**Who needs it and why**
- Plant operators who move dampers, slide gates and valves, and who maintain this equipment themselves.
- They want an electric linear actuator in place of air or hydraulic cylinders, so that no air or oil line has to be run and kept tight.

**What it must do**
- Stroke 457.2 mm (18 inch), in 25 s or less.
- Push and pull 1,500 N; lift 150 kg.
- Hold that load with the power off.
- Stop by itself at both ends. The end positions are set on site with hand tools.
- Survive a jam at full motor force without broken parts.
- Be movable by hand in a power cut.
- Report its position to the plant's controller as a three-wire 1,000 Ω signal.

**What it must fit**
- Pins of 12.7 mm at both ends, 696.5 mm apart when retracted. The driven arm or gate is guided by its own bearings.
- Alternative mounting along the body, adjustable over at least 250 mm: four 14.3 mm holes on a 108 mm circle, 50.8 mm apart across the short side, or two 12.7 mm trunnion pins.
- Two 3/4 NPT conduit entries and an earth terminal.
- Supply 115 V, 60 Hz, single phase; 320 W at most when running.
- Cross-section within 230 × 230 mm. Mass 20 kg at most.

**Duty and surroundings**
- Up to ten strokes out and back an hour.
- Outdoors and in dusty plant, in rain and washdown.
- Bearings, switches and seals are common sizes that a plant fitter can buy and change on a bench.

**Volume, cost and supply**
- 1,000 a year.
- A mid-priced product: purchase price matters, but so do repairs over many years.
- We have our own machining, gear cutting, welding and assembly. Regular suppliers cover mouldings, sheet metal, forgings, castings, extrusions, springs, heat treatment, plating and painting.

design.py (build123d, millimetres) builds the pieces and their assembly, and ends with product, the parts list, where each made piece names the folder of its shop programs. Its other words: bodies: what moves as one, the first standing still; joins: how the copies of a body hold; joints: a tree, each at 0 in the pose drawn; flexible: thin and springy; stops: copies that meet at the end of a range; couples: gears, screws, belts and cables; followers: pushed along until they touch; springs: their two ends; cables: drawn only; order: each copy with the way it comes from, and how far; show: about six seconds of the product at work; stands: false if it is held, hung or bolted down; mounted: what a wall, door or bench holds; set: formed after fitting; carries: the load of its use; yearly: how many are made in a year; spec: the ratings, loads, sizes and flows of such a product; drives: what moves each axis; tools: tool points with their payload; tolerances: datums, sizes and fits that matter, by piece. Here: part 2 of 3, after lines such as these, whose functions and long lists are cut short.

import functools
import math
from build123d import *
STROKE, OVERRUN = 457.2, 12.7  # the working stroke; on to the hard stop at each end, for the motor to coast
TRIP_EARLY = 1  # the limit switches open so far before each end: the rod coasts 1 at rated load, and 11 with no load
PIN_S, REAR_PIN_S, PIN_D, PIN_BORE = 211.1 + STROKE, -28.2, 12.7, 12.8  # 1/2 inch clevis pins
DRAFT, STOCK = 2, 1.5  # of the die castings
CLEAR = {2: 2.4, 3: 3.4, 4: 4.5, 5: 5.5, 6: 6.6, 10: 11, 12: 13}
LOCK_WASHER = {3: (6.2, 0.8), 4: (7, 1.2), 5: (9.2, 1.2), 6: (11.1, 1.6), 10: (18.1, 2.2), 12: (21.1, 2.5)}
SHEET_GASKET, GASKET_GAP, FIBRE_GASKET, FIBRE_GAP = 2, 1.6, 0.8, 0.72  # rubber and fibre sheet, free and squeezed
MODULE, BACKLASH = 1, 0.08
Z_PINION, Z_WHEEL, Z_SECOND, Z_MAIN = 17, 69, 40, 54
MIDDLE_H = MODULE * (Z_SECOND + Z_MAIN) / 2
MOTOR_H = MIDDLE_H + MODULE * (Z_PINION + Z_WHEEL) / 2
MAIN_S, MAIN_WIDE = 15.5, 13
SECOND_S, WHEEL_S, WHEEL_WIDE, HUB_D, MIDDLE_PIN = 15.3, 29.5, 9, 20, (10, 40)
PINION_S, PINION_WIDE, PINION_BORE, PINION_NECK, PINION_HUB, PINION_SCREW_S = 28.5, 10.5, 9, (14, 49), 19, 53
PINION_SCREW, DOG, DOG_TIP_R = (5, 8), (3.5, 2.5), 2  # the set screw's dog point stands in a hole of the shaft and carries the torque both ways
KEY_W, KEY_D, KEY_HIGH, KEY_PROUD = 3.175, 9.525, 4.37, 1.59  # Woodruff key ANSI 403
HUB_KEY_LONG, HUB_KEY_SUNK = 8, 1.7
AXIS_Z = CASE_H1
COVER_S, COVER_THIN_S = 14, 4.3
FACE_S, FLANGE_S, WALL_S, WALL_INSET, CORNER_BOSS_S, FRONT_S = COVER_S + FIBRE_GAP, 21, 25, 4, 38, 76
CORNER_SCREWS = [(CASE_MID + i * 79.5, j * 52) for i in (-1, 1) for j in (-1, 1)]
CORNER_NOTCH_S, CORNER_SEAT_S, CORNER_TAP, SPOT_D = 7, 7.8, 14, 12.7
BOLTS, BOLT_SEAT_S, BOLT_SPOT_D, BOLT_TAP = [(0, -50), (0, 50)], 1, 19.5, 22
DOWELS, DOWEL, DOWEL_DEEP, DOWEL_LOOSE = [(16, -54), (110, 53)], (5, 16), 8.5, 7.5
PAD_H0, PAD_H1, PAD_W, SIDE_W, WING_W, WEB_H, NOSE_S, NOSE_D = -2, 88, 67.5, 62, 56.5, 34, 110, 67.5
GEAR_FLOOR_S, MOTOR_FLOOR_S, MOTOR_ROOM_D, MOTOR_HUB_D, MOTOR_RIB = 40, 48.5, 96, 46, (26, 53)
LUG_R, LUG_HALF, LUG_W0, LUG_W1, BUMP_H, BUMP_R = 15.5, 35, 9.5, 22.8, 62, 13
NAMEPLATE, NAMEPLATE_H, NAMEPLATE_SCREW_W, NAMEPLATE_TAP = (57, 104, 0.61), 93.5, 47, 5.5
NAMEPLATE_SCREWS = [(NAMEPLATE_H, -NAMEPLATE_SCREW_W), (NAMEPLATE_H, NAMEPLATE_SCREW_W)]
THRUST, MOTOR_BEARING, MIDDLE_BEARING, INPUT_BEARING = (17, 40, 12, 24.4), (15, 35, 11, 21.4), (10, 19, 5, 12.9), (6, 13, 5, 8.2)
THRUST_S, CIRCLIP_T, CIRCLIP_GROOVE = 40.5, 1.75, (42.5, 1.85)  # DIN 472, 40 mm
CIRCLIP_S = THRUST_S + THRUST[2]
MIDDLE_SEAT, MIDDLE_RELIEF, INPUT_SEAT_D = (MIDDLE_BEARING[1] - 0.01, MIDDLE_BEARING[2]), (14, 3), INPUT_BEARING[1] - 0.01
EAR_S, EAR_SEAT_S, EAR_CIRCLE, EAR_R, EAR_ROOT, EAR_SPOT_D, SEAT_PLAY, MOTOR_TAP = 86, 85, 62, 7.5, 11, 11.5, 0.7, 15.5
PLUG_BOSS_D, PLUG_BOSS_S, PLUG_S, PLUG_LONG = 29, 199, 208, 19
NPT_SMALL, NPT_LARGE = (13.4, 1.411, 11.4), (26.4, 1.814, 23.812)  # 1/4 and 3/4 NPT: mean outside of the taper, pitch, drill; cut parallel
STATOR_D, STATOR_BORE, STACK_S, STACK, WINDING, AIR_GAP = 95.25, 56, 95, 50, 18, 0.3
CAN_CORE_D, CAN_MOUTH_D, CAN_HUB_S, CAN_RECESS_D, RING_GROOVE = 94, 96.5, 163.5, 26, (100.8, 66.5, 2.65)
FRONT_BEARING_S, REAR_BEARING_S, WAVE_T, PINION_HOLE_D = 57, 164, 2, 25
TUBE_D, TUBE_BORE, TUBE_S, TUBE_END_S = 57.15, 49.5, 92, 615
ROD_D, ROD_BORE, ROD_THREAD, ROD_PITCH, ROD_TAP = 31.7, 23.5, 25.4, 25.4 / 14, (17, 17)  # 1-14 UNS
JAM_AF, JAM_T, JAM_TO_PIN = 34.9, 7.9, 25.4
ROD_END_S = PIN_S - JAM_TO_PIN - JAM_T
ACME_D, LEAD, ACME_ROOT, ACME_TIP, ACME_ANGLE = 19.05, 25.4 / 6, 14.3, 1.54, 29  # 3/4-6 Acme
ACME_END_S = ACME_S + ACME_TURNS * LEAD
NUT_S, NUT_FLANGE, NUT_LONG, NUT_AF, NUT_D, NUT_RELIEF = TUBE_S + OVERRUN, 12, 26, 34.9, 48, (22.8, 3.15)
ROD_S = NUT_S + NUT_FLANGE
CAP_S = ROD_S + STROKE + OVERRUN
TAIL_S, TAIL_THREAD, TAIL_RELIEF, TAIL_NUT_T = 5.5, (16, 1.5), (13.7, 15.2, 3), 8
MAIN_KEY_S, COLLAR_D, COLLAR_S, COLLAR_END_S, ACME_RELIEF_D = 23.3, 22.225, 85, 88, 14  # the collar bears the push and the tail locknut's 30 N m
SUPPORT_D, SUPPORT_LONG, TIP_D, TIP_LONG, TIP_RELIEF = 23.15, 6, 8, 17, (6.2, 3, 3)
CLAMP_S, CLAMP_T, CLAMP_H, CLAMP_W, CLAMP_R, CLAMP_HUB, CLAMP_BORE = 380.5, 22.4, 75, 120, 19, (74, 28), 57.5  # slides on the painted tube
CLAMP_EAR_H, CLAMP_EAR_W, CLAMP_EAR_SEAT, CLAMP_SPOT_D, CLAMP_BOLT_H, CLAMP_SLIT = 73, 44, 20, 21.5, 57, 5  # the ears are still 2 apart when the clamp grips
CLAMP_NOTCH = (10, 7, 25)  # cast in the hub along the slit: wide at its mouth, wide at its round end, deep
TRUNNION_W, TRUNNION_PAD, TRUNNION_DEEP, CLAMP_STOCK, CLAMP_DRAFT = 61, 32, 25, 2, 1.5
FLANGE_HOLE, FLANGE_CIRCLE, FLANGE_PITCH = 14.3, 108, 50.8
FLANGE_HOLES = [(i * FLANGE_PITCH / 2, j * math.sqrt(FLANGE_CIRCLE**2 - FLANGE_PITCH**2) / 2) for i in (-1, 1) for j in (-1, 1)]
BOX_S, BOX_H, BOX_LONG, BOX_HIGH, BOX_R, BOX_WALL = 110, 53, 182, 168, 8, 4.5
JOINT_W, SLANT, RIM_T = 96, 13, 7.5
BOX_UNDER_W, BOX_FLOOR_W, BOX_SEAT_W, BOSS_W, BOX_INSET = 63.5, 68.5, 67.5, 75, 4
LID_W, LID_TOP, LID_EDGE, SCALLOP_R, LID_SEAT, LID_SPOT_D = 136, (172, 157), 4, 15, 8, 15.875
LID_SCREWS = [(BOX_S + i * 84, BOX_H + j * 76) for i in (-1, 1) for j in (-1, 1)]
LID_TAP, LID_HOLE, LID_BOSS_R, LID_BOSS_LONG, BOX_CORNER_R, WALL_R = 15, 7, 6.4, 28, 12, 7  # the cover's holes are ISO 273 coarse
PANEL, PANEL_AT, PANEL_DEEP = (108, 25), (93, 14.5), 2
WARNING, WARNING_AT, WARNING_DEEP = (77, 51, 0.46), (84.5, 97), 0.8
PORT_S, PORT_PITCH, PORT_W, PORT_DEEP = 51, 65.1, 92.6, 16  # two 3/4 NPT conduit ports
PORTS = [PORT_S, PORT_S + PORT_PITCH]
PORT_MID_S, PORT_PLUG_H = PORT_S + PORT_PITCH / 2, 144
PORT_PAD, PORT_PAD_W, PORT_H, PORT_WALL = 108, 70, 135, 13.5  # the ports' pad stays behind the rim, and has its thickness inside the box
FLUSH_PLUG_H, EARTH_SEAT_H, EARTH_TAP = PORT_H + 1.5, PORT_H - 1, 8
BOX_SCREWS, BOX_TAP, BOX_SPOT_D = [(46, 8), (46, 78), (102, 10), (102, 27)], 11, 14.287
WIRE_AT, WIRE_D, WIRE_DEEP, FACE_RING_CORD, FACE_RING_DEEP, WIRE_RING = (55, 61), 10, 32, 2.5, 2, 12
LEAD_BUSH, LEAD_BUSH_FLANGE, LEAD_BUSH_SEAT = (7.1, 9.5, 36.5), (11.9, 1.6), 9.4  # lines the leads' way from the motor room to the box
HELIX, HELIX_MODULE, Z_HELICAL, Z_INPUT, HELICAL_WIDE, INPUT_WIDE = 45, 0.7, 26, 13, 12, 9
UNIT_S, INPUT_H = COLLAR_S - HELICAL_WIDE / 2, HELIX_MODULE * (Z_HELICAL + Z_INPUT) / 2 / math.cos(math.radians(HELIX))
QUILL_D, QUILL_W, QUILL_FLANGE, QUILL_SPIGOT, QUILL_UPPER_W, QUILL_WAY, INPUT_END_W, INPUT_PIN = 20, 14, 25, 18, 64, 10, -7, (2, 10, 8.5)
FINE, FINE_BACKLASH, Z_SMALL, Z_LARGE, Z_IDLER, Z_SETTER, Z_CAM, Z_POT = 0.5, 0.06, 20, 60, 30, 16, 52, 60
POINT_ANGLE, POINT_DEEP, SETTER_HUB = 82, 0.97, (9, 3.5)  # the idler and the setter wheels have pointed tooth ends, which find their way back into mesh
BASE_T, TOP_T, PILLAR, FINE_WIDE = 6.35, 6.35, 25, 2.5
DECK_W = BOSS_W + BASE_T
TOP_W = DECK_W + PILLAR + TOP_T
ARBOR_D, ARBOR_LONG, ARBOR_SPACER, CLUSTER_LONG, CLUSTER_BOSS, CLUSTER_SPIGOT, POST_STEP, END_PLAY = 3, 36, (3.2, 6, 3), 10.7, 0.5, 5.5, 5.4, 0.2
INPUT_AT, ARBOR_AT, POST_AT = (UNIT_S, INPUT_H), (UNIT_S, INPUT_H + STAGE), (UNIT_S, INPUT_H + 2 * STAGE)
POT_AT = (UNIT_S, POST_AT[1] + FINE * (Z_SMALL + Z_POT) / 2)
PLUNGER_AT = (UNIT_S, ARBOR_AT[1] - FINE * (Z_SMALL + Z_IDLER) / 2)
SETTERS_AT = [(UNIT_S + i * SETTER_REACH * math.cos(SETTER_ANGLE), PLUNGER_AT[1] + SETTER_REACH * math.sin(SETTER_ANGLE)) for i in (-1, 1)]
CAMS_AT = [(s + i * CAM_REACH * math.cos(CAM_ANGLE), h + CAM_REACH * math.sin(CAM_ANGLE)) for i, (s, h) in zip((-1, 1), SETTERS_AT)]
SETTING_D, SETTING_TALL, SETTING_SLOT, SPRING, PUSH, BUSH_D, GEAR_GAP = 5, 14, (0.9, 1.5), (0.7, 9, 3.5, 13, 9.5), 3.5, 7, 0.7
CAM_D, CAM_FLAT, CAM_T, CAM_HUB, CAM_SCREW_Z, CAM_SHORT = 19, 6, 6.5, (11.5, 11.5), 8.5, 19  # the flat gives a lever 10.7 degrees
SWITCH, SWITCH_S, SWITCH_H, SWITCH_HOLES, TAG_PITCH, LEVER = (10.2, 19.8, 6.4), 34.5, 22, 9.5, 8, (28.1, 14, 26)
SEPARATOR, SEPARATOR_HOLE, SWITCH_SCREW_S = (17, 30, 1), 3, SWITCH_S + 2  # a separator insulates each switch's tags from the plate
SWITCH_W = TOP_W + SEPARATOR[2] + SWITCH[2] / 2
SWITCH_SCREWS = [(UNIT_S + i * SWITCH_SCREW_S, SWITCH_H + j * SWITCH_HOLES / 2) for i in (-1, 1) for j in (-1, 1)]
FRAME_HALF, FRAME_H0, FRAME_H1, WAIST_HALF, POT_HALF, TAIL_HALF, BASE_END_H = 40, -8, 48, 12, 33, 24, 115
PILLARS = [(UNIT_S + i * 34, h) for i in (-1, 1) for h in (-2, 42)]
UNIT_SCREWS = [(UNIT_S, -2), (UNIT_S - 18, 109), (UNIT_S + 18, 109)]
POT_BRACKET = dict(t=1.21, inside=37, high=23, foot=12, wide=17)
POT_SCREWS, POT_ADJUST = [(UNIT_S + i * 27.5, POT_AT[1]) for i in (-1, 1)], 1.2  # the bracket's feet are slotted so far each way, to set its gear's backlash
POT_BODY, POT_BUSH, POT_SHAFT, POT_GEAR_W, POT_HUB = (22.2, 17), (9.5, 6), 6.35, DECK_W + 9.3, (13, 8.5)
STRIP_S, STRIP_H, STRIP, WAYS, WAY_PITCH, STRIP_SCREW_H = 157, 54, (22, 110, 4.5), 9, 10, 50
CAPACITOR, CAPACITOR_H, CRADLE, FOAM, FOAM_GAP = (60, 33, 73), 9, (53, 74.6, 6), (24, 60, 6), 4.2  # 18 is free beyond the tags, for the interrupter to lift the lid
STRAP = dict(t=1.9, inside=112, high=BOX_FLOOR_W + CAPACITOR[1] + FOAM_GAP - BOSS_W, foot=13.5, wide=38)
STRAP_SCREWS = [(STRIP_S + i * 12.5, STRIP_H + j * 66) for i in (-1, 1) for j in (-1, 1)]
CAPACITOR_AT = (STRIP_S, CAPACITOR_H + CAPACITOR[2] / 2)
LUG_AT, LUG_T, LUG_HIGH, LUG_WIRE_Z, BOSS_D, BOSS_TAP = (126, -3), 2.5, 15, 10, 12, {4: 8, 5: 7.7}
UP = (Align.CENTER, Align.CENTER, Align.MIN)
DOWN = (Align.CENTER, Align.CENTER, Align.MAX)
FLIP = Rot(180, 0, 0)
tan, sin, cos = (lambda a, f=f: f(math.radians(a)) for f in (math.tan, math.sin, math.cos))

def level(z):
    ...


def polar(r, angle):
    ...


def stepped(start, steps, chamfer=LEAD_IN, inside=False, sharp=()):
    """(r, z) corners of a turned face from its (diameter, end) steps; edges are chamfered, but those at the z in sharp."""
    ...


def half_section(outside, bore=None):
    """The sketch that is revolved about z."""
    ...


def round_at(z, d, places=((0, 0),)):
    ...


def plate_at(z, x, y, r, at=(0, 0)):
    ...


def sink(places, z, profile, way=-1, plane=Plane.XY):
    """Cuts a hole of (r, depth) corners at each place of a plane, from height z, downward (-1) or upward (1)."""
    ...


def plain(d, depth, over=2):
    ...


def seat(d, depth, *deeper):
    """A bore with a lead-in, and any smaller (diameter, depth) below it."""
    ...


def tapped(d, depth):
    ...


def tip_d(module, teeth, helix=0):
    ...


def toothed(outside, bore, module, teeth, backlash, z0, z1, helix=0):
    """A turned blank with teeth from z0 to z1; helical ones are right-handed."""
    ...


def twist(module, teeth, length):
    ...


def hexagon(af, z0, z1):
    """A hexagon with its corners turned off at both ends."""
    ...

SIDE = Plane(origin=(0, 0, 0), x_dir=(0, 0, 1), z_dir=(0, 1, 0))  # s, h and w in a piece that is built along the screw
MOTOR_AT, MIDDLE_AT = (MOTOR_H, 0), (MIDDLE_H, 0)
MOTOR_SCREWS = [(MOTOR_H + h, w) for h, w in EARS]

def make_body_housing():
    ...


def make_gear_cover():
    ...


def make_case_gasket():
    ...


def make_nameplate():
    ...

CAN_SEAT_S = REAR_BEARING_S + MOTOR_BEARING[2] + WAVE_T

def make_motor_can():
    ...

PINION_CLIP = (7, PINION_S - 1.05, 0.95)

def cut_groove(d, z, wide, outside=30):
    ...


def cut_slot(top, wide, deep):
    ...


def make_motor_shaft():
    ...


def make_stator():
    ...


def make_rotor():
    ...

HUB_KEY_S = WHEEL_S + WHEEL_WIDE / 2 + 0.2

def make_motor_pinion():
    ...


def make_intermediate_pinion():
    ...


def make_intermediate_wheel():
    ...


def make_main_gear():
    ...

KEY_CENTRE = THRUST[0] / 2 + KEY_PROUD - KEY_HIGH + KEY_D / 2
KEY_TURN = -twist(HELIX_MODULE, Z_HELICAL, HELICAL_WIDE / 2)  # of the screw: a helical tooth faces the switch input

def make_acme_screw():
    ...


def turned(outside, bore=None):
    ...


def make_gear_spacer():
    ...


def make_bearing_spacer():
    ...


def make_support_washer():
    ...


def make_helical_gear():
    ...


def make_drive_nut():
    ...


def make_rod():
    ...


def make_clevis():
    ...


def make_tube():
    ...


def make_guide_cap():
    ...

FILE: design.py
# ================================================================ tube clamp
@functools.cache
def clamp_casting():
    front, hub_end = CLAMP_T / 2 + CLAMP_STOCK, -CLAMP_T / 2 - CLAMP_HUB[1]
    with BuildPart() as casting:
        with BuildSketch(level(front)) as plate:
            RectangleRounded(CLAMP_H + 1, CLAMP_W, CLAMP_R)
            with Locations((CLAMP_EAR_H / 2, 0)):
                RectangleRounded(CLAMP_EAR_H + 1, CLAMP_EAR_W + 1, 3)
            fillet([v for v in plate.vertices() if abs(v.X - CLAMP_H / 2 - 0.5) < 1e-6 and abs(v.Y) < CLAMP_EAR_W / 2 + 1], 3)
        extrude(amount=-CLAMP_T - CLAMP_STOCK, taper=CLAMP_DRAFT)
        extrude(plate_at(front, TRUNNION_PAD + 1, 2 * (TRUNNION_W + CLAMP_STOCK), 1.5), -CLAMP_T - CLAMP_STOCK, taper=CLAMP_DRAFT)
        extrude(round_at(-CLAMP_T / 2, CLAMP_HUB[0]), -CLAMP_HUB[1], taper=CLAMP_DRAFT)
        fillet(casting.edges().group_by(Axis.Z)[0], 2)
        extrude(round_at(hub_end, CLAMP_BORE - 2 * CLAMP_STOCK), front - hub_end, taper=CLAMP_DRAFT, mode=Mode.SUBTRACT)
        mouth, end, deep = CLAMP_NOTCH
        with BuildSketch(Plane.YZ) as notch:
            Polygon((-mouth / 2, hub_end), (mouth / 2, hub_end), (end / 2, hub_end + deep), (-end / 2, hub_end + deep), align=None)
            fillet(notch.vertices().group_by(Axis.Y)[-1], 0.45 * end)
        extrude(amount=CLAMP_HUB[0], mode=Mode.SUBTRACT)
    return casting.part


def make_clamp():
    long = CLAMP_T + CLAMP_HUB[1]
    with BuildPart() as clamp:
        add(clamp_casting())
        split(bisect_by=level(CLAMP_T / 2), keep=Keep.BOTTOM)
        sink([(0, 0)], CLAMP_T / 2 - long, seat(CLAMP_BORE, long + 1), 1)
        sink(FLANGE_HOLES, CLAMP_T / 2, plain(FLANGE_HOLE, CLAMP_T))
        Box(200, 2 * TRUNNION_W, 200, mode=Mode.INTERSECT)
        for way in (-1, 1):
            sink([(0, 0)], -way * TRUNNION_W, seat(PIN_D, TRUNNION_DEEP), way, SIDE)  # for 1/2 inch trunnion pins
            sink([(0, CLAMP_BOLT_H)], -way * CLAMP_EAR_SEAT, [*plain(CLAMP_SPOT_D, 0, over=4), (CLEAR[12] / 2, 0), (CLEAR[12] / 2, CLAMP_EAR_SEAT)], way, SIDE)
        Box(CLAMP_EAR_H + 2, CLAMP_SLIT, 2 * long, align=(Align.MIN, Align.CENTER, Align.CENTER), mode=Mode.SUBTRACT)
    return clamp.part


# ================================================================ switch box
BOX_AT = (BOX_S, BOX_H)
PORT_FACE = Plane(origin=(0, 0, 0), x_dir=(0, 0, 1), z_dir=(0, 1, 0))  # w, s and h in a piece of the box
BOX_BOSSES = [*[(at, 5) for at in UNIT_SCREWS], *[(at, 4) for at in STRAP_SCREWS], (LUG_AT, 5)]


def joint(lift=0):
    """The slanted plane of the cover's gasket, lifted along w."""
    return Plane(origin=(BOX_S, BOX_H, JOINT_W + lift), x_dir=(1, 0, 0), z_dir=(0, -sin(SLANT), cos(SLANT)))


def joint_w(h):
    return JOINT_W + (h - BOX_H) * tan(SLANT)


def rim(lift, inset=0):
    with BuildSketch(joint(lift)) as outline:
        RectangleRounded(BOX_LONG - 2 * inset, (BOX_HIGH - 2 * inset) / cos(SLANT), BOX_R - inset)
    return outline.sketch


def scalloped(w, long, high, r, blend):
    """The box's outline with its corners drawn in round the screws."""
    with BuildSketch(level(w)) as outline:
        with Locations(BOX_AT):
            Rectangle(long, high)
        with Locations(*LID_SCREWS):
            Circle(r, mode=Mode.SUBTRACT)
        fillet(outline.vertices(), blend)
    return outline.sketch


@functools.cache
def switch_housing_casting():
    long, high, top = BOX_LONG - 2 * BOX_INSET, BOX_HIGH - 2 * BOX_INSET, joint_w(PORT_H) + 5
    with BuildPart() as casting:
        extrude(plate_at(BOX_UNDER_W, long, high, WALL_R, BOX_AT), top - BOX_UNDER_W, taper=-DRAFT)
        fillet(casting.edges().group_by(Axis.Z)[0], 2.5)
        for s, h in LID_SCREWS:
            foot = max(joint_w(h) - LID_BOSS_LONG, BOX_UNDER_W - 0.5)
            extrude(round_at(joint_w(h) + 4, 2 * LID_BOSS_R, [(s, h)]), foot - joint_w(h) - 4, taper=DRAFT)
        extrude(plate_at(PORT_PAD_W, PORT_PAD, 10, 1, (PORT_MID_S, PORT_H - 5)), top - PORT_PAD_W, taper=-DRAFT)
        loft([rim(-RIM_T, 0.35), rim(STOCK + 0.5)])
        split(bisect_by=joint(STOCK - GASKET_GAP / 2), keep=Keep.BOTTOM)
        extrude(plate_at(SIDE_W - STOCK, NOSE_S - CORNER_BOSS_S + 4, PAD_H1 - PAD_H0, 5, ((NOSE_S + CORNER_BOSS_S) / 2 - 1, (PAD_H0 + PAD_H1) / 2)), 4, taper=-3 * DRAFT)
        with BuildPart(mode=Mode.SUBTRACT) as room:
            extrude(scalloped(BOX_FLOOR_W, long - 2 * BOX_WALL, high - 2 * BOX_WALL, BOX_CORNER_R + 1.5, 4), top - BOX_FLOOR_W, taper=-DRAFT)
            fillet(room.edges().group_by(Axis.Z)[0], 2.5)
            extrude(plate_at(BOX_FLOOR_W - 1, PORT_PAD, 20, 4, (PORT_MID_S, PORT_H - PORT_WALL + 10)), top - BOX_FLOOR_W + 2, taper=DRAFT, mode=Mode.SUBTRACT)
        # a cradle for the capacitor
        wide, far, deep = CRADLE
        extrude(plate_at(BOX_FLOOR_W + deep, wide + 6, far + 6, 5, CAPACITOR_AT), -deep - 1, taper=-2 * DRAFT)
        extrude(plate_at(BOX_FLOOR_W + deep, wide, far, 2, CAPACITOR_AT), -deep, taper=2 * DRAFT, mode=Mode.SUBTRACT)
        extrude(round_at(BOSS_W + STOCK, BOSS_D, [at for at, d in BOX_BOSSES]), BOX_FLOOR_W - 1 - BOSS_W - STOCK, taper=-2 * DRAFT)
    return casting.part


def make_switch_housing():
    with BuildPart() as housing:
        add(switch_housing_casting())
        split(bisect_by=level(SIDE_W), keep=Keep.TOP)
        split(bisect_by=joint(-GASKET_GAP / 2), keep=Keep.BOTTOM)
        sink(BOX_SCREWS, BOX_SEAT_W, [*plain(BOX_SPOT_D, 0), (CLEAR[6] / 2, 0), (CLEAR[6] / 2, 7)])
        sink([INPUT_AT], BOX_SEAT_W, [*plain(QUILL_FLANGE + 1, 0), (QUILL_D / 2 + 0.25, 0), (QUILL_D / 2 + 0.25, 7)])
        sink([WIRE_AT], BOX_SEAT_W, [*plain(BOX_SPOT_D, 0), (LEAD_BUSH_SEAT / 2, 0), (LEAD_BUSH_SEAT / 2, 7)])
        for at, d in BOX_BOSSES:
            sink([at], BOSS_W, [*plain(SPOT_D, 0), (d / 2, 0), *tapped(d, BOSS_TAP[d])[1:]])
        for s, h in LID_SCREWS:
            sink([(s, h)], joint_w(h), tapped(6, LID_TAP))
        sink([(PORT_W, s) for s in PORTS], PORT_H, plain(NPT_LARGE[0], PORT_DEEP, over=3), plane=PORT_FACE)
        sink([(PORT_W, PORT_MID_S)], EARTH_SEAT_H, [*plain(SPOT_D, 0, over=3), (2.5, 0), *tapped(5, EARTH_TAP)[1:]], plane=PORT_FACE)
    return housing.part


@functools.cache
def switch_cover_casting():
    low, inner_w = joint_w(BOX_H - BOX_HIGH / 2) - 4, LID_W - BOX_WALL
    with BuildPart() as casting:
        extrude(scalloped(LID_W, *LID_TOP, SCALLOP_R, 4.5), low - LID_W, taper=-DRAFT)
        fillet(casting.edges().group_by(Axis.Z)[-1], LID_EDGE)
        loft([rim(-STOCK - 0.5), rim(RIM_T, 0.35)])
        for s, h in LID_SCREWS:
            extrude(round_at(joint_w(h), 2 * LID_BOSS_R + 0.4, [(s, h)]), LID_SEAT + 1, taper=DRAFT)
        split(bisect_by=joint(GASKET_GAP / 2 - STOCK), keep=Keep.TOP)
        with BuildPart(mode=Mode.SUBTRACT) as room:
            extrude(scalloped(inner_w, LID_TOP[0] - 2 * BOX_WALL, LID_TOP[1] - 2 * BOX_WALL, SCALLOP_R + BOX_WALL, 4), low - inner_w, taper=-DRAFT)
            fillet(room.edges().group_by(Axis.Z)[-1], 2.5)
        extrude(plate_at(inner_w + 0.5, PANEL[0] + 9, PANEL[1] + 9, 6, PANEL_AT), -PANEL_DEEP - 0.5, taper=45)
        extrude(plate_at(LID_W, *PANEL, 2.5, PANEL_AT), -PANEL_DEEP, taper=20, mode=Mode.SUBTRACT)
        extrude(plate_at(LID_W, WARNING[0] + 2.5, WARNING[1] + 2.5, 5, WARNING_AT), -WARNING_DEEP, taper=30, mode=Mode.SUBTRACT)
    return casting.part


def make_switch_cover():
    with BuildPart() as cover:
        add(switch_cover_casting())
        split(bisect_by=joint(GASKET_GAP / 2), keep=Keep.TOP)
        for s, h in LID_SCREWS:
            sink([(s, h)], joint_w(h) + LID_SEAT, [*plain(LID_SPOT_D, 0, over=4), (LID_HOLE / 2, 0), (LID_HOLE / 2, LID_SEAT + 2)])
    return cover.part


def cover_gasket_outline():
    screws = [(s - BOX_S, (h - BOX_H) / cos(SLANT)) for s, h in LID_SCREWS]
    with BuildSketch() as outline:
        RectangleRounded(BOX_LONG - 0.4, BOX_HIGH / cos(SLANT) - 0.4, BOX_R)
        with BuildSketch(mode=Mode.SUBTRACT) as window:
            Rectangle(BOX_LONG - 15, (BOX_HIGH - 15) / cos(SLANT))
            with Locations(*screws):
                Circle(BOX_CORNER_R + 1, mode=Mode.SUBTRACT)
            fillet(window.vertices(), 4)
        with Locations(*screws):
            Circle(LID_HOLE / 2, mode=Mode.SUBTRACT)
    return outline.sketch


def make_cover_gasket():
    with BuildPart() as gasket:
        extrude(cover_gasket_outline(), SHEET_GASKET)
    return gasket.part


def make_warning_plate():
    with BuildPart() as plate:
        extrude(plate_at(0, *WARNING[:2], 4), WARNING[2])
    return plate.part


# ================================================================ geared limit switch
QUILL_TOP_W = DECK_W - 0.3
QUILL = (stepped(QUILL_W, [(QUILL_D - 0.04, BOX_SEAT_W), (QUILL_FLANGE, BOSS_W), (QUILL_SPIGOT - 0.04, QUILL_TOP_W)]),
         stepped(QUILL_W, [(INPUT_SEAT_D, QUILL_W + INPUT_BEARING[2]), (QUILL_WAY, QUILL_UPPER_W), (INPUT_SEAT_D, QUILL_TOP_W)], 0.3, inside=True))
INPUT_COLLAR_W, INPUT_TEETH_W = QUILL_UPPER_W + INPUT_BEARING[2], (DECK_W, DECK_W + 4.3)
INPUT_SHAFT = stepped(-INPUT_WIDE / 2, [(INPUT_BEARING[0], INPUT_COLLAR_W), (8, INPUT_TEETH_W[0]), (tip_d(FINE, Z_SMALL), INPUT_TEETH_W[1])], 0.3)
INPUT_GEAR = (stepped(0, [(tip_d(HELIX_MODULE, Z_INPUT, HELIX), INPUT_WIDE), (10.4, QUILL_W + INPUT_WIDE / 2 - 1.3), (8, QUILL_W + INPUT_WIDE / 2 - END_PLAY)], 0.2),
              stepped(0, [(INPUT_BEARING[0] + 0.02, QUILL_W + INPUT_WIDE / 2 - END_PLAY)], 0.3, inside=True))
CLUSTER_STEP = CLUSTER_BOSS + FINE_WIDE
TRAIN_PINION = stepped(0, [(CLUSTER_SPIGOT + 0.03, CLUSTER_STEP), (tip_d(FINE, Z_SMALL), CLUSTER_LONG)], 0.3, sharp=[CLUSTER_STEP]), stepped(0, [(ARBOR_D + 0.1, CLUSTER_LONG)], 0.3, inside=True)
TRAIN_WHEEL = stepped(0, [(tip_d(FINE, Z_LARGE), FINE_WIDE)], 0.2), stepped(0, [(CLUSTER_SPIGOT, FINE_WIDE)], 0.3, inside=True)
SETTER_WHEEL = stepped(-SETTER_HUB[1], [(SETTER_HUB[0], 0), (tip_d(FINE, Z_LARGE), FINE_WIDE)], 0.2), stepped(-SETTER_HUB[1], [(CLUSTER_SPIGOT, FINE_WIDE)], 0.3, inside=True)
POST_CLIP = (2.3, POST_STEP + CLUSTER_LONG + 2 * END_PLAY, 0.65)
POST = stepped(-BASE_T + 0.3, [(4.03, 0), (5.5, POST_STEP), (ARBOR_D + 0.04, POST_CLIP[1] + 2)], 0.3)
SETTING_CLIP = (4, SPRING[4] + 1, 0.75)
CAM_TEETH = (-TOP_T - 0.3 - FINE_WIDE, -TOP_T - 0.3)
CAM_SHAFT = stepped(CAM_TEETH[0], [(tip_d(FINE, Z_CAM), CAM_TEETH[1]), (8, -TOP_T), (SETTING_D - 0.05, END_PLAY + CAM_HUB[1])], 0.2, sharp=[-TOP_T])
SETTING_TEETH = (CAM_TEETH[0] - GEAR_GAP, CAM_TEETH[1])
IDLER_Z = SETTING_TEETH[0] - FINE_WIDE  # the idler and the slotted shafts' wheels run under the cams' gears
SETTING_SHAFT = stepped(IDLER_Z - SETTER_HUB[1] - 0.3, [(CLUSTER_SPIGOT + 0.03, SETTING_TEETH[0]), (tip_d(FINE, Z_SETTER), SETTING_TEETH[1]), (6.6, -TOP_T), (SETTING_D - 0.05, SETTING_TALL)],
                        0.2, sharp=[SETTING_TEETH[0], -TOP_T])
PLUNGER_CLIP = (SETTING_CLIP[0], -TOP_T - SETTING_CLIP[2], SETTING_CLIP[2])
IDLER_LONG = PLUNGER_CLIP[1] - END_PLAY - IDLER_Z
PLUNGER = stepped(IDLER_Z - 0.9, [(7, IDLER_Z), (SETTING_D - 0.05, SETTING_TALL)], 0.2, sharp=[IDLER_Z])
PLUNGER_GEAR = stepped(0, [(tip_d(FINE, Z_IDLER), FINE_WIDE), (7.5, IDLER_LONG)], 0.2), stepped(0, [(SETTING_D, IDLER_LONG)], 0.3, inside=True)
BUSH = stepped(-TOP_T, [(BUSH_D + 0.03, SPRING[4] - PUSH)], 0.3), stepped(-TOP_T, [(SETTING_D, SPRING[4] - PUSH)], 0.3, inside=True)
SLEEVE = stepped(0, [(BUSH_D, SPRING[4] - END_PLAY)], 0.2), stepped(0, [(SETTING_D + 0.1, SPRING[4] - END_PLAY)], 0.2, inside=True)
CAM = stepped(0, [(CAM_D, CAM_T), CAM_HUB], 0.3), stepped(0, [(SETTING_D, CAM_HUB[1])], 0.3, inside=True)
POT_GEAR = stepped(0, [(tip_d(FINE, Z_POT), FINE_WIDE), POT_HUB], 0.2), stepped(0, [(POT_SHAFT + 0.03, POT_HUB[1])], 0.3, inside=True)
POT_SCREW_Z = (FINE_WIDE + POT_HUB[1]) / 2
BASE_HOLES = [(INPUT_AT, QUILL_SPIGOT, "ream"), (ARBOR_AT, ARBOR_D - 0.02, "ream"), (POST_AT, 4, "ream"), *[(at, 4, "tap") for at in PILLARS],
              *[(at, 3, "tap") for at in POT_SCREWS], *[(at, CLEAR[5], "drill") for at in UNIT_SCREWS]]
TOP_HOLES = [(PLUNGER_AT, BUSH_D, "ream"), (ARBOR_AT, ARBOR_D + 0.03, "ream"), *[(at, SETTING_D, "ream") for at in CAMS_AT + SETTERS_AT],
             *[(at, 2, "tap") for at in SWITCH_SCREWS], *[(at, CLEAR[4], "drill") for at in PILLARS]]


def make_quill():
    return turned(*QUILL)


def make_input_shaft():
    with BuildPart() as shaft:
        add(toothed(INPUT_SHAFT, None, FINE, Z_SMALL, FINE_BACKLASH, *INPUT_TEETH_W))
        sink([(0, INPUT_PIN[2])], 5, plain(INPUT_PIN[0], 10), plane=Plane.YZ)
    return shaft.part


def make_input_gear():
    with BuildPart() as gear:
        add(toothed(*INPUT_GEAR, HELIX_MODULE, Z_INPUT, BACKLASH, 0, INPUT_WIDE, HELIX))
        sink([(0, INPUT_PIN[2] + INPUT_WIDE / 2)], 6, plain(INPUT_PIN[0], 12), plane=Plane.YZ)
    return gear.part


def make_train_pinion():
    with BuildPart() as pinion:
        add(toothed(*TRAIN_PINION, FINE, Z_SMALL, FINE_BACKLASH, CLUSTER_STEP, CLUSTER_LONG))
    return pinion.part


def make_train_wheel():
    with BuildPart() as wheel:
        add(toothed(*TRAIN_WHEEL, FINE, Z_LARGE, FINE_BACKLASH, 0, FINE_WIDE))
    return wheel.part


def point_r(teeth):
    """Where the vee between two pointed teeth ends, just outside their roots."""
    return FINE * (teeth / 2 - 1)


def point_teeth(teeth, z, way):
    """Points the tooth ends in the face at z with a vee along each gap, downward (-1) or upward (1)."""
    tip, top, half = z + way * POINT_DEEP, z - way * 0.2, (POINT_DEEP + 0.2) * tan(POINT_ANGLE / 2)
    with BuildPart(mode=Mode.PRIVATE) as vee:
        with BuildSketch(Plane.YZ):
            Polygon((0, tip), (-half, top), (half, top), align=None)
        extrude(amount=3 * FINE)
        with BuildSketch(Plane.YZ):
            Polygon((0, tip), (0, top), (half, top), align=None)
        revolve(axis=Axis.Z, revolution_arc=180)
    with PolarLocations(point_r(teeth), teeth, 180 / teeth):
        add(vee.part, mode=Mode.SUBTRACT)


def make_setter_wheel():
    with BuildPart() as wheel:
        add(toothed(*SETTER_WHEEL, FINE, Z_LARGE, FINE_BACKLASH, 0, FINE_WIDE))
        point_teeth(Z_LARGE, 0, 1)
    return wheel.part


def make_gear_post():
    with BuildPart() as post:
        revolve(half_section(POST), Axis.Z)
        cut_groove(*POST_CLIP)
    return post.part


def make_setting_shaft():
    with BuildPart() as shaft:
        add(toothed(SETTING_SHAFT, None, FINE, Z_SETTER, FINE_BACKLASH, *SETTING_TEETH))
        cut_groove(*SETTING_CLIP)
        cut_slot(SETTING_TALL, *SETTING_SLOT)
    return shaft.part


def make_cam_shaft():
    with BuildPart() as shaft:
        add(toothed(CAM_SHAFT, None, FINE, Z_CAM, FINE_BACKLASH, *CAM_TEETH))
    return shaft.part


def make_plunger():
    with BuildPart() as plunger:
        revolve(half_section(PLUNGER), Axis.Z)
        cut_groove(*SETTING_CLIP)
        cut_groove(*PLUNGER_CLIP)
    return plunger.part


def make_plunger_gear():
    with BuildPart() as gear:
        add(toothed(*PLUNGER_GEAR, FINE, Z_IDLER, FINE_BACKLASH, 0, FINE_WIDE))
        point_teeth(Z_IDLER, FINE_WIDE, -1)
    return gear.part


def make_plunger_bush():
    return turned(*BUSH)


def make_setter_sleeve():
    """Keeps a screwdriver from pushing a slotted shaft out of mesh."""
    return turned(*SLEEVE)


def make_setting_spring():
    wire, outer, _, _, fitted = SPRING
    return turned([(outer / 2, 0), (outer / 2, fitted)], [(outer / 2 - wire, 0), (outer / 2 - wire, fitted)])


def make_cam():
    with BuildPart() as cam:
        revolve(half_section(*CAM), Axis.Z)
        split(bisect_by=Plane.YZ.offset(CAM_FLAT), keep=Keep.BOTTOM)
        sink([(0, CAM_SCREW_Z)], 0, plain(3, 8, over=0), 1, Plane.YZ)
    return cam.part


def make_potentiometer_gear():
    with BuildPart() as gear:
        add(toothed(*POT_GEAR, FINE, Z_POT, FINE_BACKLASH, 0, FINE_WIDE))
        sink([(0, POT_SCREW_Z)], 0, plain(3, 8, over=0), 1, Plane.YZ)
    return gear.part


def base_outline():
    near, far = POT_AT[1] - 9, POT_AT[1] + 9
    side = [(FRAME_HALF, FRAME_H0), (FRAME_HALF, FRAME_H1), (WAIST_HALF, FRAME_H1), (WAIST_HALF, near), (POT_HALF, near), (POT_HALF, far), (TAIL_HALF, far), (TAIL_HALF, BASE_END_H)]
    with BuildSketch() as outline:
        with Locations((UNIT_S, 0)):
            Polygon(*side, *[(-s, h) for s, h in side[::-1]], align=None)
        fillet(outline.vertices(), 3)
    return outline.sketch


def top_outline():
    with BuildSketch() as outline:
        with Locations((UNIT_S, (FRAME_H0 + FRAME_H1) / 2)):
            Rectangle(2 * FRAME_HALF, FRAME_H1 - FRAME_H0)
        with Locations((UNIT_S, FRAME_H0)):
            SlotCenterToCenter(2 * (UNIT_SCREWS[0][1] - FRAME_H0), 12, rotation=90, mode=Mode.SUBTRACT)  # way for the driver
        fillet([v for v in outline.vertices() if min(abs(v.Y - FRAME_H0), abs(v.Y - FRAME_H1)) < 1e-6], 3)
    return outline.sketch


def drilled_plate(outline, thickness, holes):
    with BuildPart() as plate:
        extrude(outline, thickness)
        for at, d, how in holes:
            sink([at], thickness, plain(d, thickness + 1))
    return plate.part


def make_switch_base():
    return drilled_plate(base_outline(), BASE_T, BASE_HOLES)


def make_switch_plate():
    return drilled_plate(top_outline(), TOP_T, TOP_HOLES)


def make_switch_separator():
    with BuildPart() as separator:
        extrude(plate_at(0, *SEPARATOR[:2], 2), SEPARATOR[2])
        sink([(0, j * SWITCH_HOLES / 2) for j in (-1, 1)], SEPARATOR[2], plain(SEPARATOR_HOLE, SEPARATOR[2] + 1))
    return separator.part


def hat_bracket(t, inside, high, foot, wide, holes, slots=()):
    """A strip bent to a hat along x, its feet on z = 0; the bends' inner radius is one thickness. Slots lie along y."""
    leg, end = inside / 2 + t / 2, inside / 2 + t + foot
    with BuildPart() as bracket:
        with BuildSketch(Plane.XZ):
            with BuildLine():
                FilletPolyline((-end, t / 2), (-leg, t / 2), (-leg, high + t / 2), (leg, high + t / 2), (leg, t / 2), (end, t / 2), radius=1.5 * t)
            trace(line_width=t)
        extrude(amount=wide / 2, both=True)
        fillet([e for e in bracket.edges().filter_by(Axis.Z) if abs(e.center().X) > end - 1e-6], 3)
        for at, d in holes:
            sink([at], high + t, plain(d, high + 2 * t))
        for at, d, long in slots:
            with BuildSketch():
                with Locations(at):
                    SlotOverall(long, d, rotation=90)
            extrude(amount=t, mode=Mode.SUBTRACT)
    return bracket.part


POT_BRACKET_HOLES = [((0, 0), POT_BUSH[0] + 0.3)]
POT_BRACKET_SLOTS = [((s - UNIT_S, 0), CLEAR[3], CLEAR[3] + 2 * POT_ADJUST) for s, h in POT_SCREWS]
STRIP_SCREWS = [(STRIP_S, STRIP_H + j * STRIP_SCREW_H) for j in (-1, 1)]
STRAP_HOLES, STRIP_HOLES = ([((h - STRIP_H, s - STRIP_S), CLEAR[4]) for s, h in screws] for screws in (STRAP_SCREWS, STRIP_SCREWS))


def make_potentiometer_bracket():
    return hat_bracket(**POT_BRACKET, holes=POT_BRACKET_HOLES, slots=POT_BRACKET_SLOTS)


def make_terminal_bracket():
    return hat_bracket(**STRAP, holes=STRAP_HOLES + STRIP_HOLES)


def make_capacitor_pad():
    with BuildPart() as pad:
        extrude(plate_at(0, *FOAM[:2], 2), FOAM[2])
    return pad.part


# ================================================================ bought parts
def socket(af, top, deep):
    with BuildSketch(level(top)) as key:
        RegularPolygon(af / 2, 6, major_radius=False)
    extrude(key.sketch, -deep, mode=Mode.SUBTRACT)


def shank(d, long):
    c = min(0.12 * d, 0.6)
    return [(d / 2 - c, -long), (d / 2, c - long), (d / 2, 0)]

@functools.cache
def socket_screw(d, long):
    head, key = {2: (3.8, 1.5), 6: (10, 5), 12: (18, 10)}[d]
    with BuildPart() as screw:
        revolve(half_section([*shank(d, long), (head / 2, 0), (head / 2, 0.9 * d), (head / 2 - 0.09 * d, d)]), Axis.Z)
        socket(key, d, 0.55 * d)
    return screw.part


@functools.cache
def pan_screw(d, long):
    head, high = {3: (5.6, 2.4), 4: (8, 3.1), 5: (9.5, 3.7), 6: (12, 4.6)}[d]
    with BuildPart() as screw:
        revolve(half_section([*shank(d, long), (head / 2, 0), (head / 2, high)]), Axis.Z)
        fillet(screw.edges().group_by(Axis.Z)[-1], 0.55 * high)
        with Locations((0, 0, high)), PolarLocations(0, 2, 0, 180):
            Box(0.5 * head, 0.2 * d, 0.6 * high, align=DOWN, mode=Mode.SUBTRACT)
    return screw.part


@functools.cache
def button_screw(d, long):
    r, high = {3: 5.7, 6: 10.5}[d] / 2, 0.55 * d
    with BuildPart() as screw:
        revolve(half_section([*shank(d, long), (r, 0), (r, 0.15 * high), (0.9 * r, 0.4 * high), (0.7 * r, 0.73 * high), (0.45 * r, high)]), Axis.Z)
        socket(2 * d / 3, high, 0.35 * d)
    return screw.part


def hex_bolt(d, long, af, high):
    with BuildPart() as bolt:
        add(hexagon(af, 0, high))
        revolve(half_section(shank(d, long)), Axis.Z)
    return bolt.part


@functools.cache
def set_screw(d, long):
    with BuildPart() as screw:
        revolve(half_section(shank(d, long)), Axis.Z)
        socket(d / 2, 0, 0.39 * long)
    return screw.part


def make_pinion_screw():
    d, long = PINION_SCREW
    with BuildPart() as screw:
        revolve(half_section(stepped(-long, [(DOG[0] - 0.04, DOG[1] - long), (d, 0)], 0.2)), Axis.Z)
        socket(d / 2, 0, 0.39 * long)
    return screw.part


def hex_nut(d, af, high, collar=0):
    with BuildPart() as nut:
        add(hexagon(af, 0, high))
        if collar:
            revolve(half_section([(af / 2 - 0.5, high), (af / 2 - 0.5, high + collar - 1), (0.4 * af, high + collar)]), Axis.Z)
        sink([(0, 0)], high + collar, plain(d, high + collar + 1))
    return nut.part


def washer(bore, outside, thick):
    return turned([(outside / 2, 0), (outside / 2, thick)], [(bore / 2, 0), (bore / 2, thick)])


def lock_washer(d):
    with BuildPart() as ring:
        add(washer(d + 0.2, *LOCK_WASHER[d]))
        Box(2 * d, 0.6, 3 * d, align=(Align.MIN, Align.CENTER, Align.CENTER), mode=Mode.SUBTRACT)
    return ring.part


def e_clip(groove, outside, thick):
    with BuildPart() as clip:
        add(washer(groove, outside, thick))
        with BuildSketch():
            Polygon((0, 0.42 * groove), (0.3 * groove, 0.42 * groove), (outside, 0.5 * groove), (outside, -0.5 * groove), (0.3 * groove, -0.42 * groove), (0, -0.42 * groove), align=None)
        extrude(amount=thick, mode=Mode.SUBTRACT)
    return clip.part


def make_circlip():
    with BuildPart() as ring:
        with BuildSketch():
            Circle(CIRCLIP_GROOVE[0] / 2 - 0.02)
            with Locations((0.8, 0)):
                Circle(18, mode=Mode.SUBTRACT)
            with Locations((17.6, -6), (17.6, 6)):
                Circle(2.6)
                Circle(1.2, mode=Mode.SUBTRACT)
            Rectangle(25, 7.4, align=(Align.MIN, Align.CENTER), mode=Mode.SUBTRACT)
        extrude(amount=CIRCLIP_T)
    return ring.part


def dowel(d, long):
    return turned(stepped(0, [(d, long)], 0.1 * d))


def inner_ring(bore, outside, wide, over):
    return turned([(over / 2, 0), (over / 2, wide)], stepped(0, [(bore, wide)], 0.02 * bore + 0.1, inside=True))


def outer_ring(bore, outside, wide, over):
    """With its balls and shields, which stand back from the faces."""
    race, gap = outside / 2 - (over - bore) / 2, over / 2 + 0.1
    return turned(stepped(0, [(outside, wide)], 0.02 * bore + 0.1), [(race, 0), (race, 0.3), (gap, 0.3), (gap, wide - 0.3), (race, wide - 0.3), (race, wide)])


def o_ring(bore, cord):
    with BuildPart() as ring:
        Torus((bore + cord) / 2, cord / 2)
    return ring.part


def make_woodruff_key():
    with BuildPart() as key:
        with Locations(Pos(KEY_CENTRE, 0, 0) * Rot(90, 0, 0)):
            Cylinder(KEY_D / 2, KEY_W)
        split(bisect_by=Plane.YZ.offset(THRUST[0] / 2 + KEY_PROUD), keep=Keep.BOTTOM)
    return key.part


def make_hub_key():
    with BuildPart() as key:
        with BuildSketch(Plane.YZ.offset(HUB_D / 2 - HUB_KEY_SUNK)):
            SlotOverall(HUB_KEY_LONG, KEY_W, rotation=90)
        extrude(amount=KEY_W)
    return key.part


def pipe_plug(d, long, key):
    with BuildPart() as plug:
        revolve(half_section(stepped(-long, [(d, 0)], 1.2)), Axis.Z)
        socket(key, 0, 0.5 * long)
    return plug.part


PIN_WASHER, COTTER_HOLE, COTTER_T = (13, 27, 2.4), 3.6, 2.2


def cotter_w(half):
    return half + PIN_WASHER[2] + COTTER_T / 2


def clevis_pin(half):
    """A headed pin for a fork that is twice half wide."""
    with BuildPart() as pin:
        revolve(half_section(stepped(-half - 4, [(16, -half), (PIN_D, cotter_w(half) + 4)], 1, sharp=[-half])), Axis.Z)
        sink([(0, cotter_w(half))], PIN_D / 2, plain(COTTER_HOLE, PIN_D + 1), plane=Plane.YZ)
    return pin.part


def make_cotter():
    with BuildPart() as cotter:
        with BuildSketch():
            with Locations((-PIN_D / 2 - 3.2, 0)):
                Circle(3.1)
            Polygon((-9, -1.3), (6.4, -1.3), (8, -2.3), (23, -5.3), (23.3, -4), (8.5, -1), (6.8, 0), (8.5, 1), (29.3, 3), (29, 4.3), (8, 2.3), (6.4, 1.3), (-9, 1.3), align=None)
            with Locations((-PIN_D / 2 - 3.2, 0)):
                Circle(1.8, mode=Mode.SUBTRACT)
            Rectangle(17, 0.1, mode=Mode.SUBTRACT)
        extrude(amount=COTTER_T / 2, both=True)
    return cotter.part


def make_pillar():
    with BuildPart() as pillar:
        add(hexagon(7, 0, PILLAR))
        revolve(half_section(shank(4, 6)), Axis.Z)
        sink([(0, 0)], PILLAR, plain(4, 9))
    return pillar.part


LEVER_PIVOT = (LEVER[0] - SWITCH_S, LEVER[1] - SWITCH_H)


def make_microswitch():
    """Its lever is on the -x side. The tags on the +x side are, from the lever's pivot on: common, normally open, normally closed."""
    with BuildPart() as switch:
        Box(*SWITCH)
        with Locations((LEVER_PIVOT[0] + 0.5, LEVER_PIVOT[1], 0)):
            Box(3.6, 3.6, SWITCH[2])
            Box(3.6, 3.6, 4.2, mode=Mode.SUBTRACT)
        sink([LEVER_PIVOT], 4, plain(1.5, 8))
        with Locations(*[(SWITCH[0] / 2 + 1.7, y, 0) for y in (-TAG_PITCH, 0, TAG_PITCH)]):
            Box(3.4, 0.6, 2.8)
        sink([(SWITCH_SCREW_S - SWITCH_S, j * SWITCH_HOLES / 2) for j in (-1, 1)], 4, plain(CLEAR[2], 8))
    return switch.part


def make_switch_lever():
    with BuildPart() as lever:
        Cylinder(0.7, SWITCH[2])
        Box(0.4, LEVER[2], 4, align=(Align.MIN, Align.MIN, Align.CENTER))
    return lever.part


def make_potentiometer():
    """Its mounting face is z = 0."""
    with BuildPart() as pot:
        revolve(half_section([(POT_BUSH[0] / 2, -POT_BUSH[1]), (POT_BUSH[0] / 2, 0), *stepped(0, [POT_BODY], sharp=[0])]), Axis.Z)
        sink([(0, 0)], 8, plain(POT_SHAFT + 0.06, 8 + POT_BUSH[1], over=0))
        with Locations(*[(7, y, POT_BODY[1]) for y in (-5, 0, 5)]):
            Box(2.5, 0.6, 4, align=UP)
    return pot.part


def make_capacitor():
    wide, thick, long = CAPACITOR
    with BuildPart() as can:
        with BuildSketch():
            SlotOverall(wide, thick)
        extrude(amount=long)
        fillet(can.edges().group_by(Axis.Z)[0], 2)
        extrude(round_at(long, 12, [(-10, 0), (10, 0)]), 3)
        with Locations((-10, 0, long + 3), (10, 0, long + 3)):
            Box(6.3, 0.8, 7, align=UP)
    return can.part


def make_terminal_strip():
    wide, long, base = STRIP
    with BuildPart() as strip:
        Box(wide, long, base, align=UP)
        with Locations((0, 0, base)):
            with GridLocations(1, WAY_PITCH, 1, WAYS + 1):
                Box(wide, 1.4, 9, align=UP)
            with GridLocations(1, WAY_PITCH, 1, WAYS):
                Box(wide - 4, 7, 1, align=UP)
            with GridLocations(10, WAY_PITCH, 2, WAYS):
                Cylinder(3.3, 4, align=UP)
        with Locations((0, 0, base + 4)), GridLocations(10, WAY_PITCH, 2, WAYS):
            Box(7, 1, 1, align=DOWN, mode=Mode.SUBTRACT)
        sink([(0, j * STRIP_SCREW_H) for j in (-1, 1)], base, plain(CLEAR[4], base + 1))
    return strip.part


def make_lead_bush():
    bore, outside, long = LEAD_BUSH
    with BuildPart() as bush:
        revolve(half_section(stepped(-long, [(outside, 0), LEAD_BUSH_FLANGE], 0.3, sharp=[0]), [(bore / 2, -long), (bore / 2, LEAD_BUSH_FLANGE[1])]), Axis.Z)
        fillet(bush.edges().filter_by(GeomType.CIRCLE).group_by(SortBy.RADIUS)[0], 0.7)
    return bush.part


def make_earth_lug():
    with BuildPart() as lug:
        extrude(plate_at(0, 11, 22, 1.5, (0, -5.5)), LUG_T)
        extrude(plate_at(0, 11, 10, 1.5, (0, -11.5)), LUG_HIGH)
        extrude(round_at(LUG_HIGH, 8, [(0, -11.5)]), 3)
        with Locations((0, -11.5, 0)):
            cut_slot(LUG_HIGH + 3, 1.2, 1.5)
        sink([(0, 0)], LUG_T, plain(CLEAR[5], LUG_T + 1))
        sink([(LUG_WIRE_Z, 0)], -6.5, plain(5, 8, over=0), plane=PORT_FACE)
    return lug.part


# ================================================================ places
FORWARD, TO_MOTOR, TO_BOX = (-1, 0, 0), (0, 0, -1), (0, -1, 0)
BACK, FROM_MOTOR, FROM_BOX = (1, 0, 0), (0, 0, 1), (0, 1, 0)


def spot(s=0, h=0, w=0):
    return (-s, -w, AXIS_Z - h)


def along(s=0, h=0, w=0, turn=0):
    return Plane(spot(s, h, w), x_dir=TO_MOTOR, z_dir=FORWARD).location * Rot(0, 0, turn)


def across(s=0, h=0, w=0, turn=0):
    return Plane(spot(s, h, w), x_dir=FORWARD, z_dir=TO_BOX).location * Rot(0, 0, turn)


def radial(r, z):
    """A screw's place on the x side of a hub, pointing inward."""
    return Pos(r, 0, z) * Rot(0, 90, 0)


def meshed(driver, turn, teeth, driven, its_teeth):
    """The turn at which a gear's teeth fall into its driver's gaps."""
    line = math.degrees(math.atan2(driven[1] - driver[1], driven[0] - driver[0]))
    return line + 180 + (180 - (turn - line) * teeth) / its_teeth


SECOND_TURN = meshed((0, 0), KEY_TURN, Z_MAIN, MIDDLE_AT, Z_SECOND)
PINION_TURN = meshed(MIDDLE_AT, SECOND_TURN, Z_WHEEL, MOTOR_AT, Z_PINION)
INPUT_TURN = -90 + 180 / Z_INPUT - twist(HELIX_MODULE, Z_INPUT, INPUT_WIDE / 2)
FIRST_TURN = meshed(INPUT_AT, INPUT_TURN, Z_SMALL, ARBOR_AT, Z_LARGE)
NEXT_TURN = meshed(ARBOR_AT, FIRST_TURN, Z_SMALL, POST_AT, Z_LARGE)
LAST_TURN = meshed(POST_AT, NEXT_TURN, Z_SMALL, ARBOR_AT, Z_LARGE)
POT_TURN = meshed(POST_AT, NEXT_TURN, Z_SMALL, POT_AT, Z_POT)
PLUNGER_TURN = meshed(ARBOR_AT, LAST_TURN, Z_SMALL, PLUNGER_AT, Z_IDLER)
SETTER_TURNS = [meshed(PLUNGER_AT, PLUNGER_TURN, Z_IDLER, at, Z_LARGE) for at in SETTERS_AT]
CAM_SHAFT_TURNS = [meshed(setter, turn, Z_SETTER, at, Z_CAM) for setter, turn, at in zip(SETTERS_AT, SETTER_TURNS, CAMS_AT)]
CAM_TRAVEL = 360 * STROKE / LEAD * Z_HELICAL / Z_INPUT * (Z_SMALL / Z_LARGE) ** 4 * Z_SETTER / Z_CAM  # 295 degrees; a tooth of a slotted shaft's wheel is 2.9 mm of stroke
CAM_END = CAM_SHORT - CAM_TRAVEL * TRIP_EARLY / STROKE  # a switch opens where its cam's flat has let the lever two thirds out
CAM_TURNS = [180 - CAM_END - CAM_TRAVEL, CAM_END]


def lever_leans():
    """How far the levers lean inward: the extend lever lies on its cam's round, the retract lever on the corner of its flat."""
    ds, dh = LEVER[0] - (CAMS_AT[1][0] - UNIT_S), CAMS_AT[1][1] - LEVER[1]
    corner = polar(CAM_D / 2, CAM_END - math.degrees(math.acos(2 * CAM_FLAT / CAM_D)))
    on_round = math.degrees(math.atan2(ds, dh) - math.asin(CAM_D / 2 / math.hypot(ds, dh)))
    return on_round, math.degrees(math.atan2(ds - corner[0], dh + corner[1]))


CLUSTERS = [across(*ARBOR_AT, DECK_W + END_PLAY, FIRST_TURN), across(*POST_AT, DECK_W + POST_STEP + END_PLAY, NEXT_TURN), across(*ARBOR_AT, DECK_W + 2 * END_PLAY + CLUSTER_LONG, LAST_TURN)]
SPRUNG = [across(*PLUNGER_AT, TOP_W), *[across(*at, TOP_W, turn) for at, turn in zip(SETTERS_AT, SETTER_TURNS)]]
CAMS = [across(*at, TOP_W + END_PLAY, turn) for at, turn in zip(CAMS_AT, CAM_TURNS)]
SWITCHES = [across(UNIT_S - SWITCH_S, SWITCH_H, SWITCH_W) * Rot(0, 180, 0), across(UNIT_S + SWITCH_S, SWITCH_H, SWITCH_W)]
POT_W = DECK_W + POT_BRACKET["high"] + POT_BRACKET["t"]
THRUSTS = [along(THRUST_S), along(CIRCLIP_S + CIRCLIP_T)]
MOTOR_BEARINGS = [along(s, MOTOR_H) for s in (FRONT_BEARING_S, REAR_BEARING_S)]
MIDDLE_BEARINGS = [along(s, MIDDLE_H) for s in (COVER_S - MIDDLE_BEARING[2], GEAR_FLOOR_S)]
INPUT_BEARINGS = [across(*INPUT_AT, w) for w in (QUILL_W, QUILL_UPPER_W)]
CASE_SEATS = [along(CORNER_SEAT_S, h, w) * FLIP for h, w in CORNER_SCREWS]
MOTOR_SEATS = [along(EAR_SEAT_S, h, w) for h, w in MOTOR_SCREWS]
LID_SEATS = [across(s, h, joint_w(h) + LID_SEAT) for s, h in LID_SCREWS]
BOLT_SEATS = [along(BOLT_SEAT_S, h, w) * FLIP for h, w in BOLTS]
CLAMP_NUT_SEAT = across(CLAMP_S, CLAMP_BOLT_H, -CLAMP_EAR_SEAT) * FLIP
FORK, REAR_FORK = ROD_THREAD / 2, LUG_W1 - 0.3
FRONT_PIN, REAR_PIN = across(PIN_S, turn=143), across(REAR_PIN_S, turn=90)
OUTWARD = Rot(-90, 0, 0)  # z toward h, in the box
SEAL_T = 1.5
UNIT_SEATS = [across(*at, DECK_W) for at in UNIT_SCREWS]
POT_SEATS = [across(*at, DECK_W + POT_BRACKET["t"]) for at in POT_SCREWS]
STRAP_SEATS = [across(*at, BOSS_W + STRAP["t"]) for at in STRAP_SCREWS]
LUG_SEAT, EARTH_SEAT = across(*LUG_AT, BOSS_W + LUG_T), across(PORT_MID_S, EARTH_SEAT_H, PORT_W) * OUTWARD


def on_washer(place, d):
    return place * Pos(0, 0, LOCK_WASHER[d][1])


if __name__ == "__main__":
    train_pinion, train_wheel, setting_shaft, setting_spring, cam = make_train_pinion(), make_train_wheel(), make_setting_shaft(), make_setting_spring(), make_cam()
    woodruff_key, cotter, pillar, microswitch, switch_lever = make_woodruff_key(), make_cotter(), make_pillar(), make_microswitch(), make_switch_lever()
    cam_shaft, setter_wheel, split_washer = make_cam_shaft(), make_setter_wheel(), functools.cache(lock_washer)
    assembly = Compound(children=[
        along() * make_body_housing(),  # Body housing-1
        along() * make_gear_cover(),  # Gear cover-1
        along(COVER_S + (FIBRE_GAP - FIBRE_GASKET) / 2) * make_case_gasket(),  # Case gasket-1
        *[along(FACE_S + DOWEL_DEEP - DOWEL[1], h, w) * dowel(*DOWEL) for h, w in DOWELS],  # Dowel
        *[place * split_washer(6) for place in CASE_SEATS + MOTOR_SEATS + LID_SEATS],  # Lock washer
        *[on_washer(place, 6) * socket_screw(6, 20) for place in CASE_SEATS + LID_SEATS],  # Cover screw
        *[place * lock_washer(10) for place in BOLT_SEATS],  # Bolt washer
        *[on_washer(place, 10) * hex_bolt(10, 35, 16, 6.4) for place in BOLT_SEATS],  # Hex bolt
        along(COVER_THIN_S - NAMEPLATE[2], NAMEPLATE_H) * make_nameplate(),  # Nameplate-1
        *[along(COVER_THIN_S - NAMEPLATE[2], h, w) * FLIP * button_screw(3, 5) for h, w in NAMEPLATE_SCREWS],  # Nameplate screw
        REAR_PIN * clevis_pin(REAR_FORK),  # Rear pin-1
        FRONT_PIN * clevis_pin(FORK),  # Front pin-1
        *[across(s, w=half) * washer(*PIN_WASHER) for s, half in ((REAR_PIN_S, REAR_FORK), (PIN_S, FORK))],  # Pin washer
        *[pin * Pos(0, 0, cotter_w(half)) * cotter for pin, half in ((REAR_PIN, REAR_FORK), (FRONT_PIN, FORK))],  # Cotter
        along(0, MOTOR_H) * make_motor_can(),  # Motor can-1
        along(STACK_S, MOTOR_H) * make_stator(),  # Stator-1
        along(STACK_S, MOTOR_H) * make_rotor(),  # Rotor-1
        along(0, MOTOR_H, turn=PINION_TURN) * make_motor_shaft(),  # Motor shaft-1
        *[place * inner_ring(*MOTOR_BEARING) for place in MOTOR_BEARINGS],  # Motor bearing inner
        *[place * outer_ring(*MOTOR_BEARING) for place in MOTOR_BEARINGS],  # Motor bearing outer
        along(CAN_SEAT_S - WAVE_T, MOTOR_H) * washer(28, MOTOR_BEARING[1], WAVE_T),  # Wave washer-1
        along(RING_GROOVE[1] + RING_GROOVE[2] / 2, MOTOR_H) * o_ring(100, 2),  # Motor O-ring-1
        along(PLUG_S, MOTOR_H) * pipe_plug(NPT_SMALL[0], PLUG_LONG, 6.35),  # Motor plug-1
        *[on_washer(place, 6) * socket_screw(6, 25) for place in MOTOR_SEATS],  # Motor screw
        along(0, MOTOR_H, turn=PINION_TURN) * make_motor_pinion(),  # Motor pinion-1
        along(0, MOTOR_H, turn=PINION_TURN) * radial(DOG_TIP_R + PINION_SCREW[1], PINION_SCREW_S) * make_pinion_screw(),  # Pinion screw-1
        along(PINION_CLIP[1] + 0.03, MOTOR_H) * e_clip(7, 14, 0.9),  # Pinion clip-1
        along((COVER_S + GEAR_FLOOR_S - MIDDLE_PIN[1]) / 2, MIDDLE_H) * dowel(*MIDDLE_PIN),  # Intermediate shaft-1
        along(0, MIDDLE_H, turn=SECOND_TURN) * make_intermediate_pinion(),  # Intermediate pinion-1
        along(WHEEL_S, MIDDLE_H, turn=SECOND_TURN) * make_intermediate_wheel(),  # Intermediate wheel-1
        along(HUB_KEY_S, MIDDLE_H, turn=SECOND_TURN) * make_hub_key(),  # Hub key-1
        *[place * inner_ring(*MIDDLE_BEARING) for place in MIDDLE_BEARINGS],  # Intermediate bearing inner
        *[place * outer_ring(*MIDDLE_BEARING) for place in MIDDLE_BEARINGS],  # Intermediate bearing outer
        along(turn=KEY_TURN) * make_acme_screw(),  # Acme screw-1
        along(MAIN_S - TAIL_NUT_T) * hex_nut(TAIL_THREAD[0], 24, TAIL_NUT_T),  # Tail locknut-1
        along(MAIN_S, turn=KEY_TURN) * make_main_gear(),  # Main gear-1
        *[along(s, turn=KEY_TURN) * woodruff_key for s in (MAIN_KEY_S, UNIT_S)],  # Woodruff key
        along(MAIN_S + MAIN_WIDE) * make_gear_spacer(),  # Gear spacer-1
        *[place * inner_ring(*THRUST) for place in THRUSTS],  # Thrust bearing inner
        *[place * outer_ring(*THRUST) for place in THRUSTS],  # Thrust bearing outer
        along(CIRCLIP_S) * make_bearing_spacer(),  # Bearing spacer-1
        along(CIRCLIP_S) * make_circlip(),  # Circlip-1
        along(COLLAR_S - HELICAL_WIDE, turn=KEY_TURN) * make_helical_gear(),  # Helical gear-1
        along(ACME_END_S) * make_support_washer(),  # Support washer-1
        along(ACME_END_S + SUPPORT_LONG) * hex_nut(TIP_D, 13, 6.8, 2.4),  # Tip locknut-1
        along(NUT_S) * make_drive_nut(),  # Drive nut-1
        along(ROD_S) * make_rod(),  # Rod-1
        along(ROD_END_S) * hex_nut(ROD_THREAD, JAM_AF, JAM_T),  # Jam nut-1
        along(PIN_S) * make_clevis(),  # Clevis-1
        along(TUBE_S) * make_tube(),  # Tube-1
        along(CAP_S) * make_guide_cap(),  # Guide cap-1
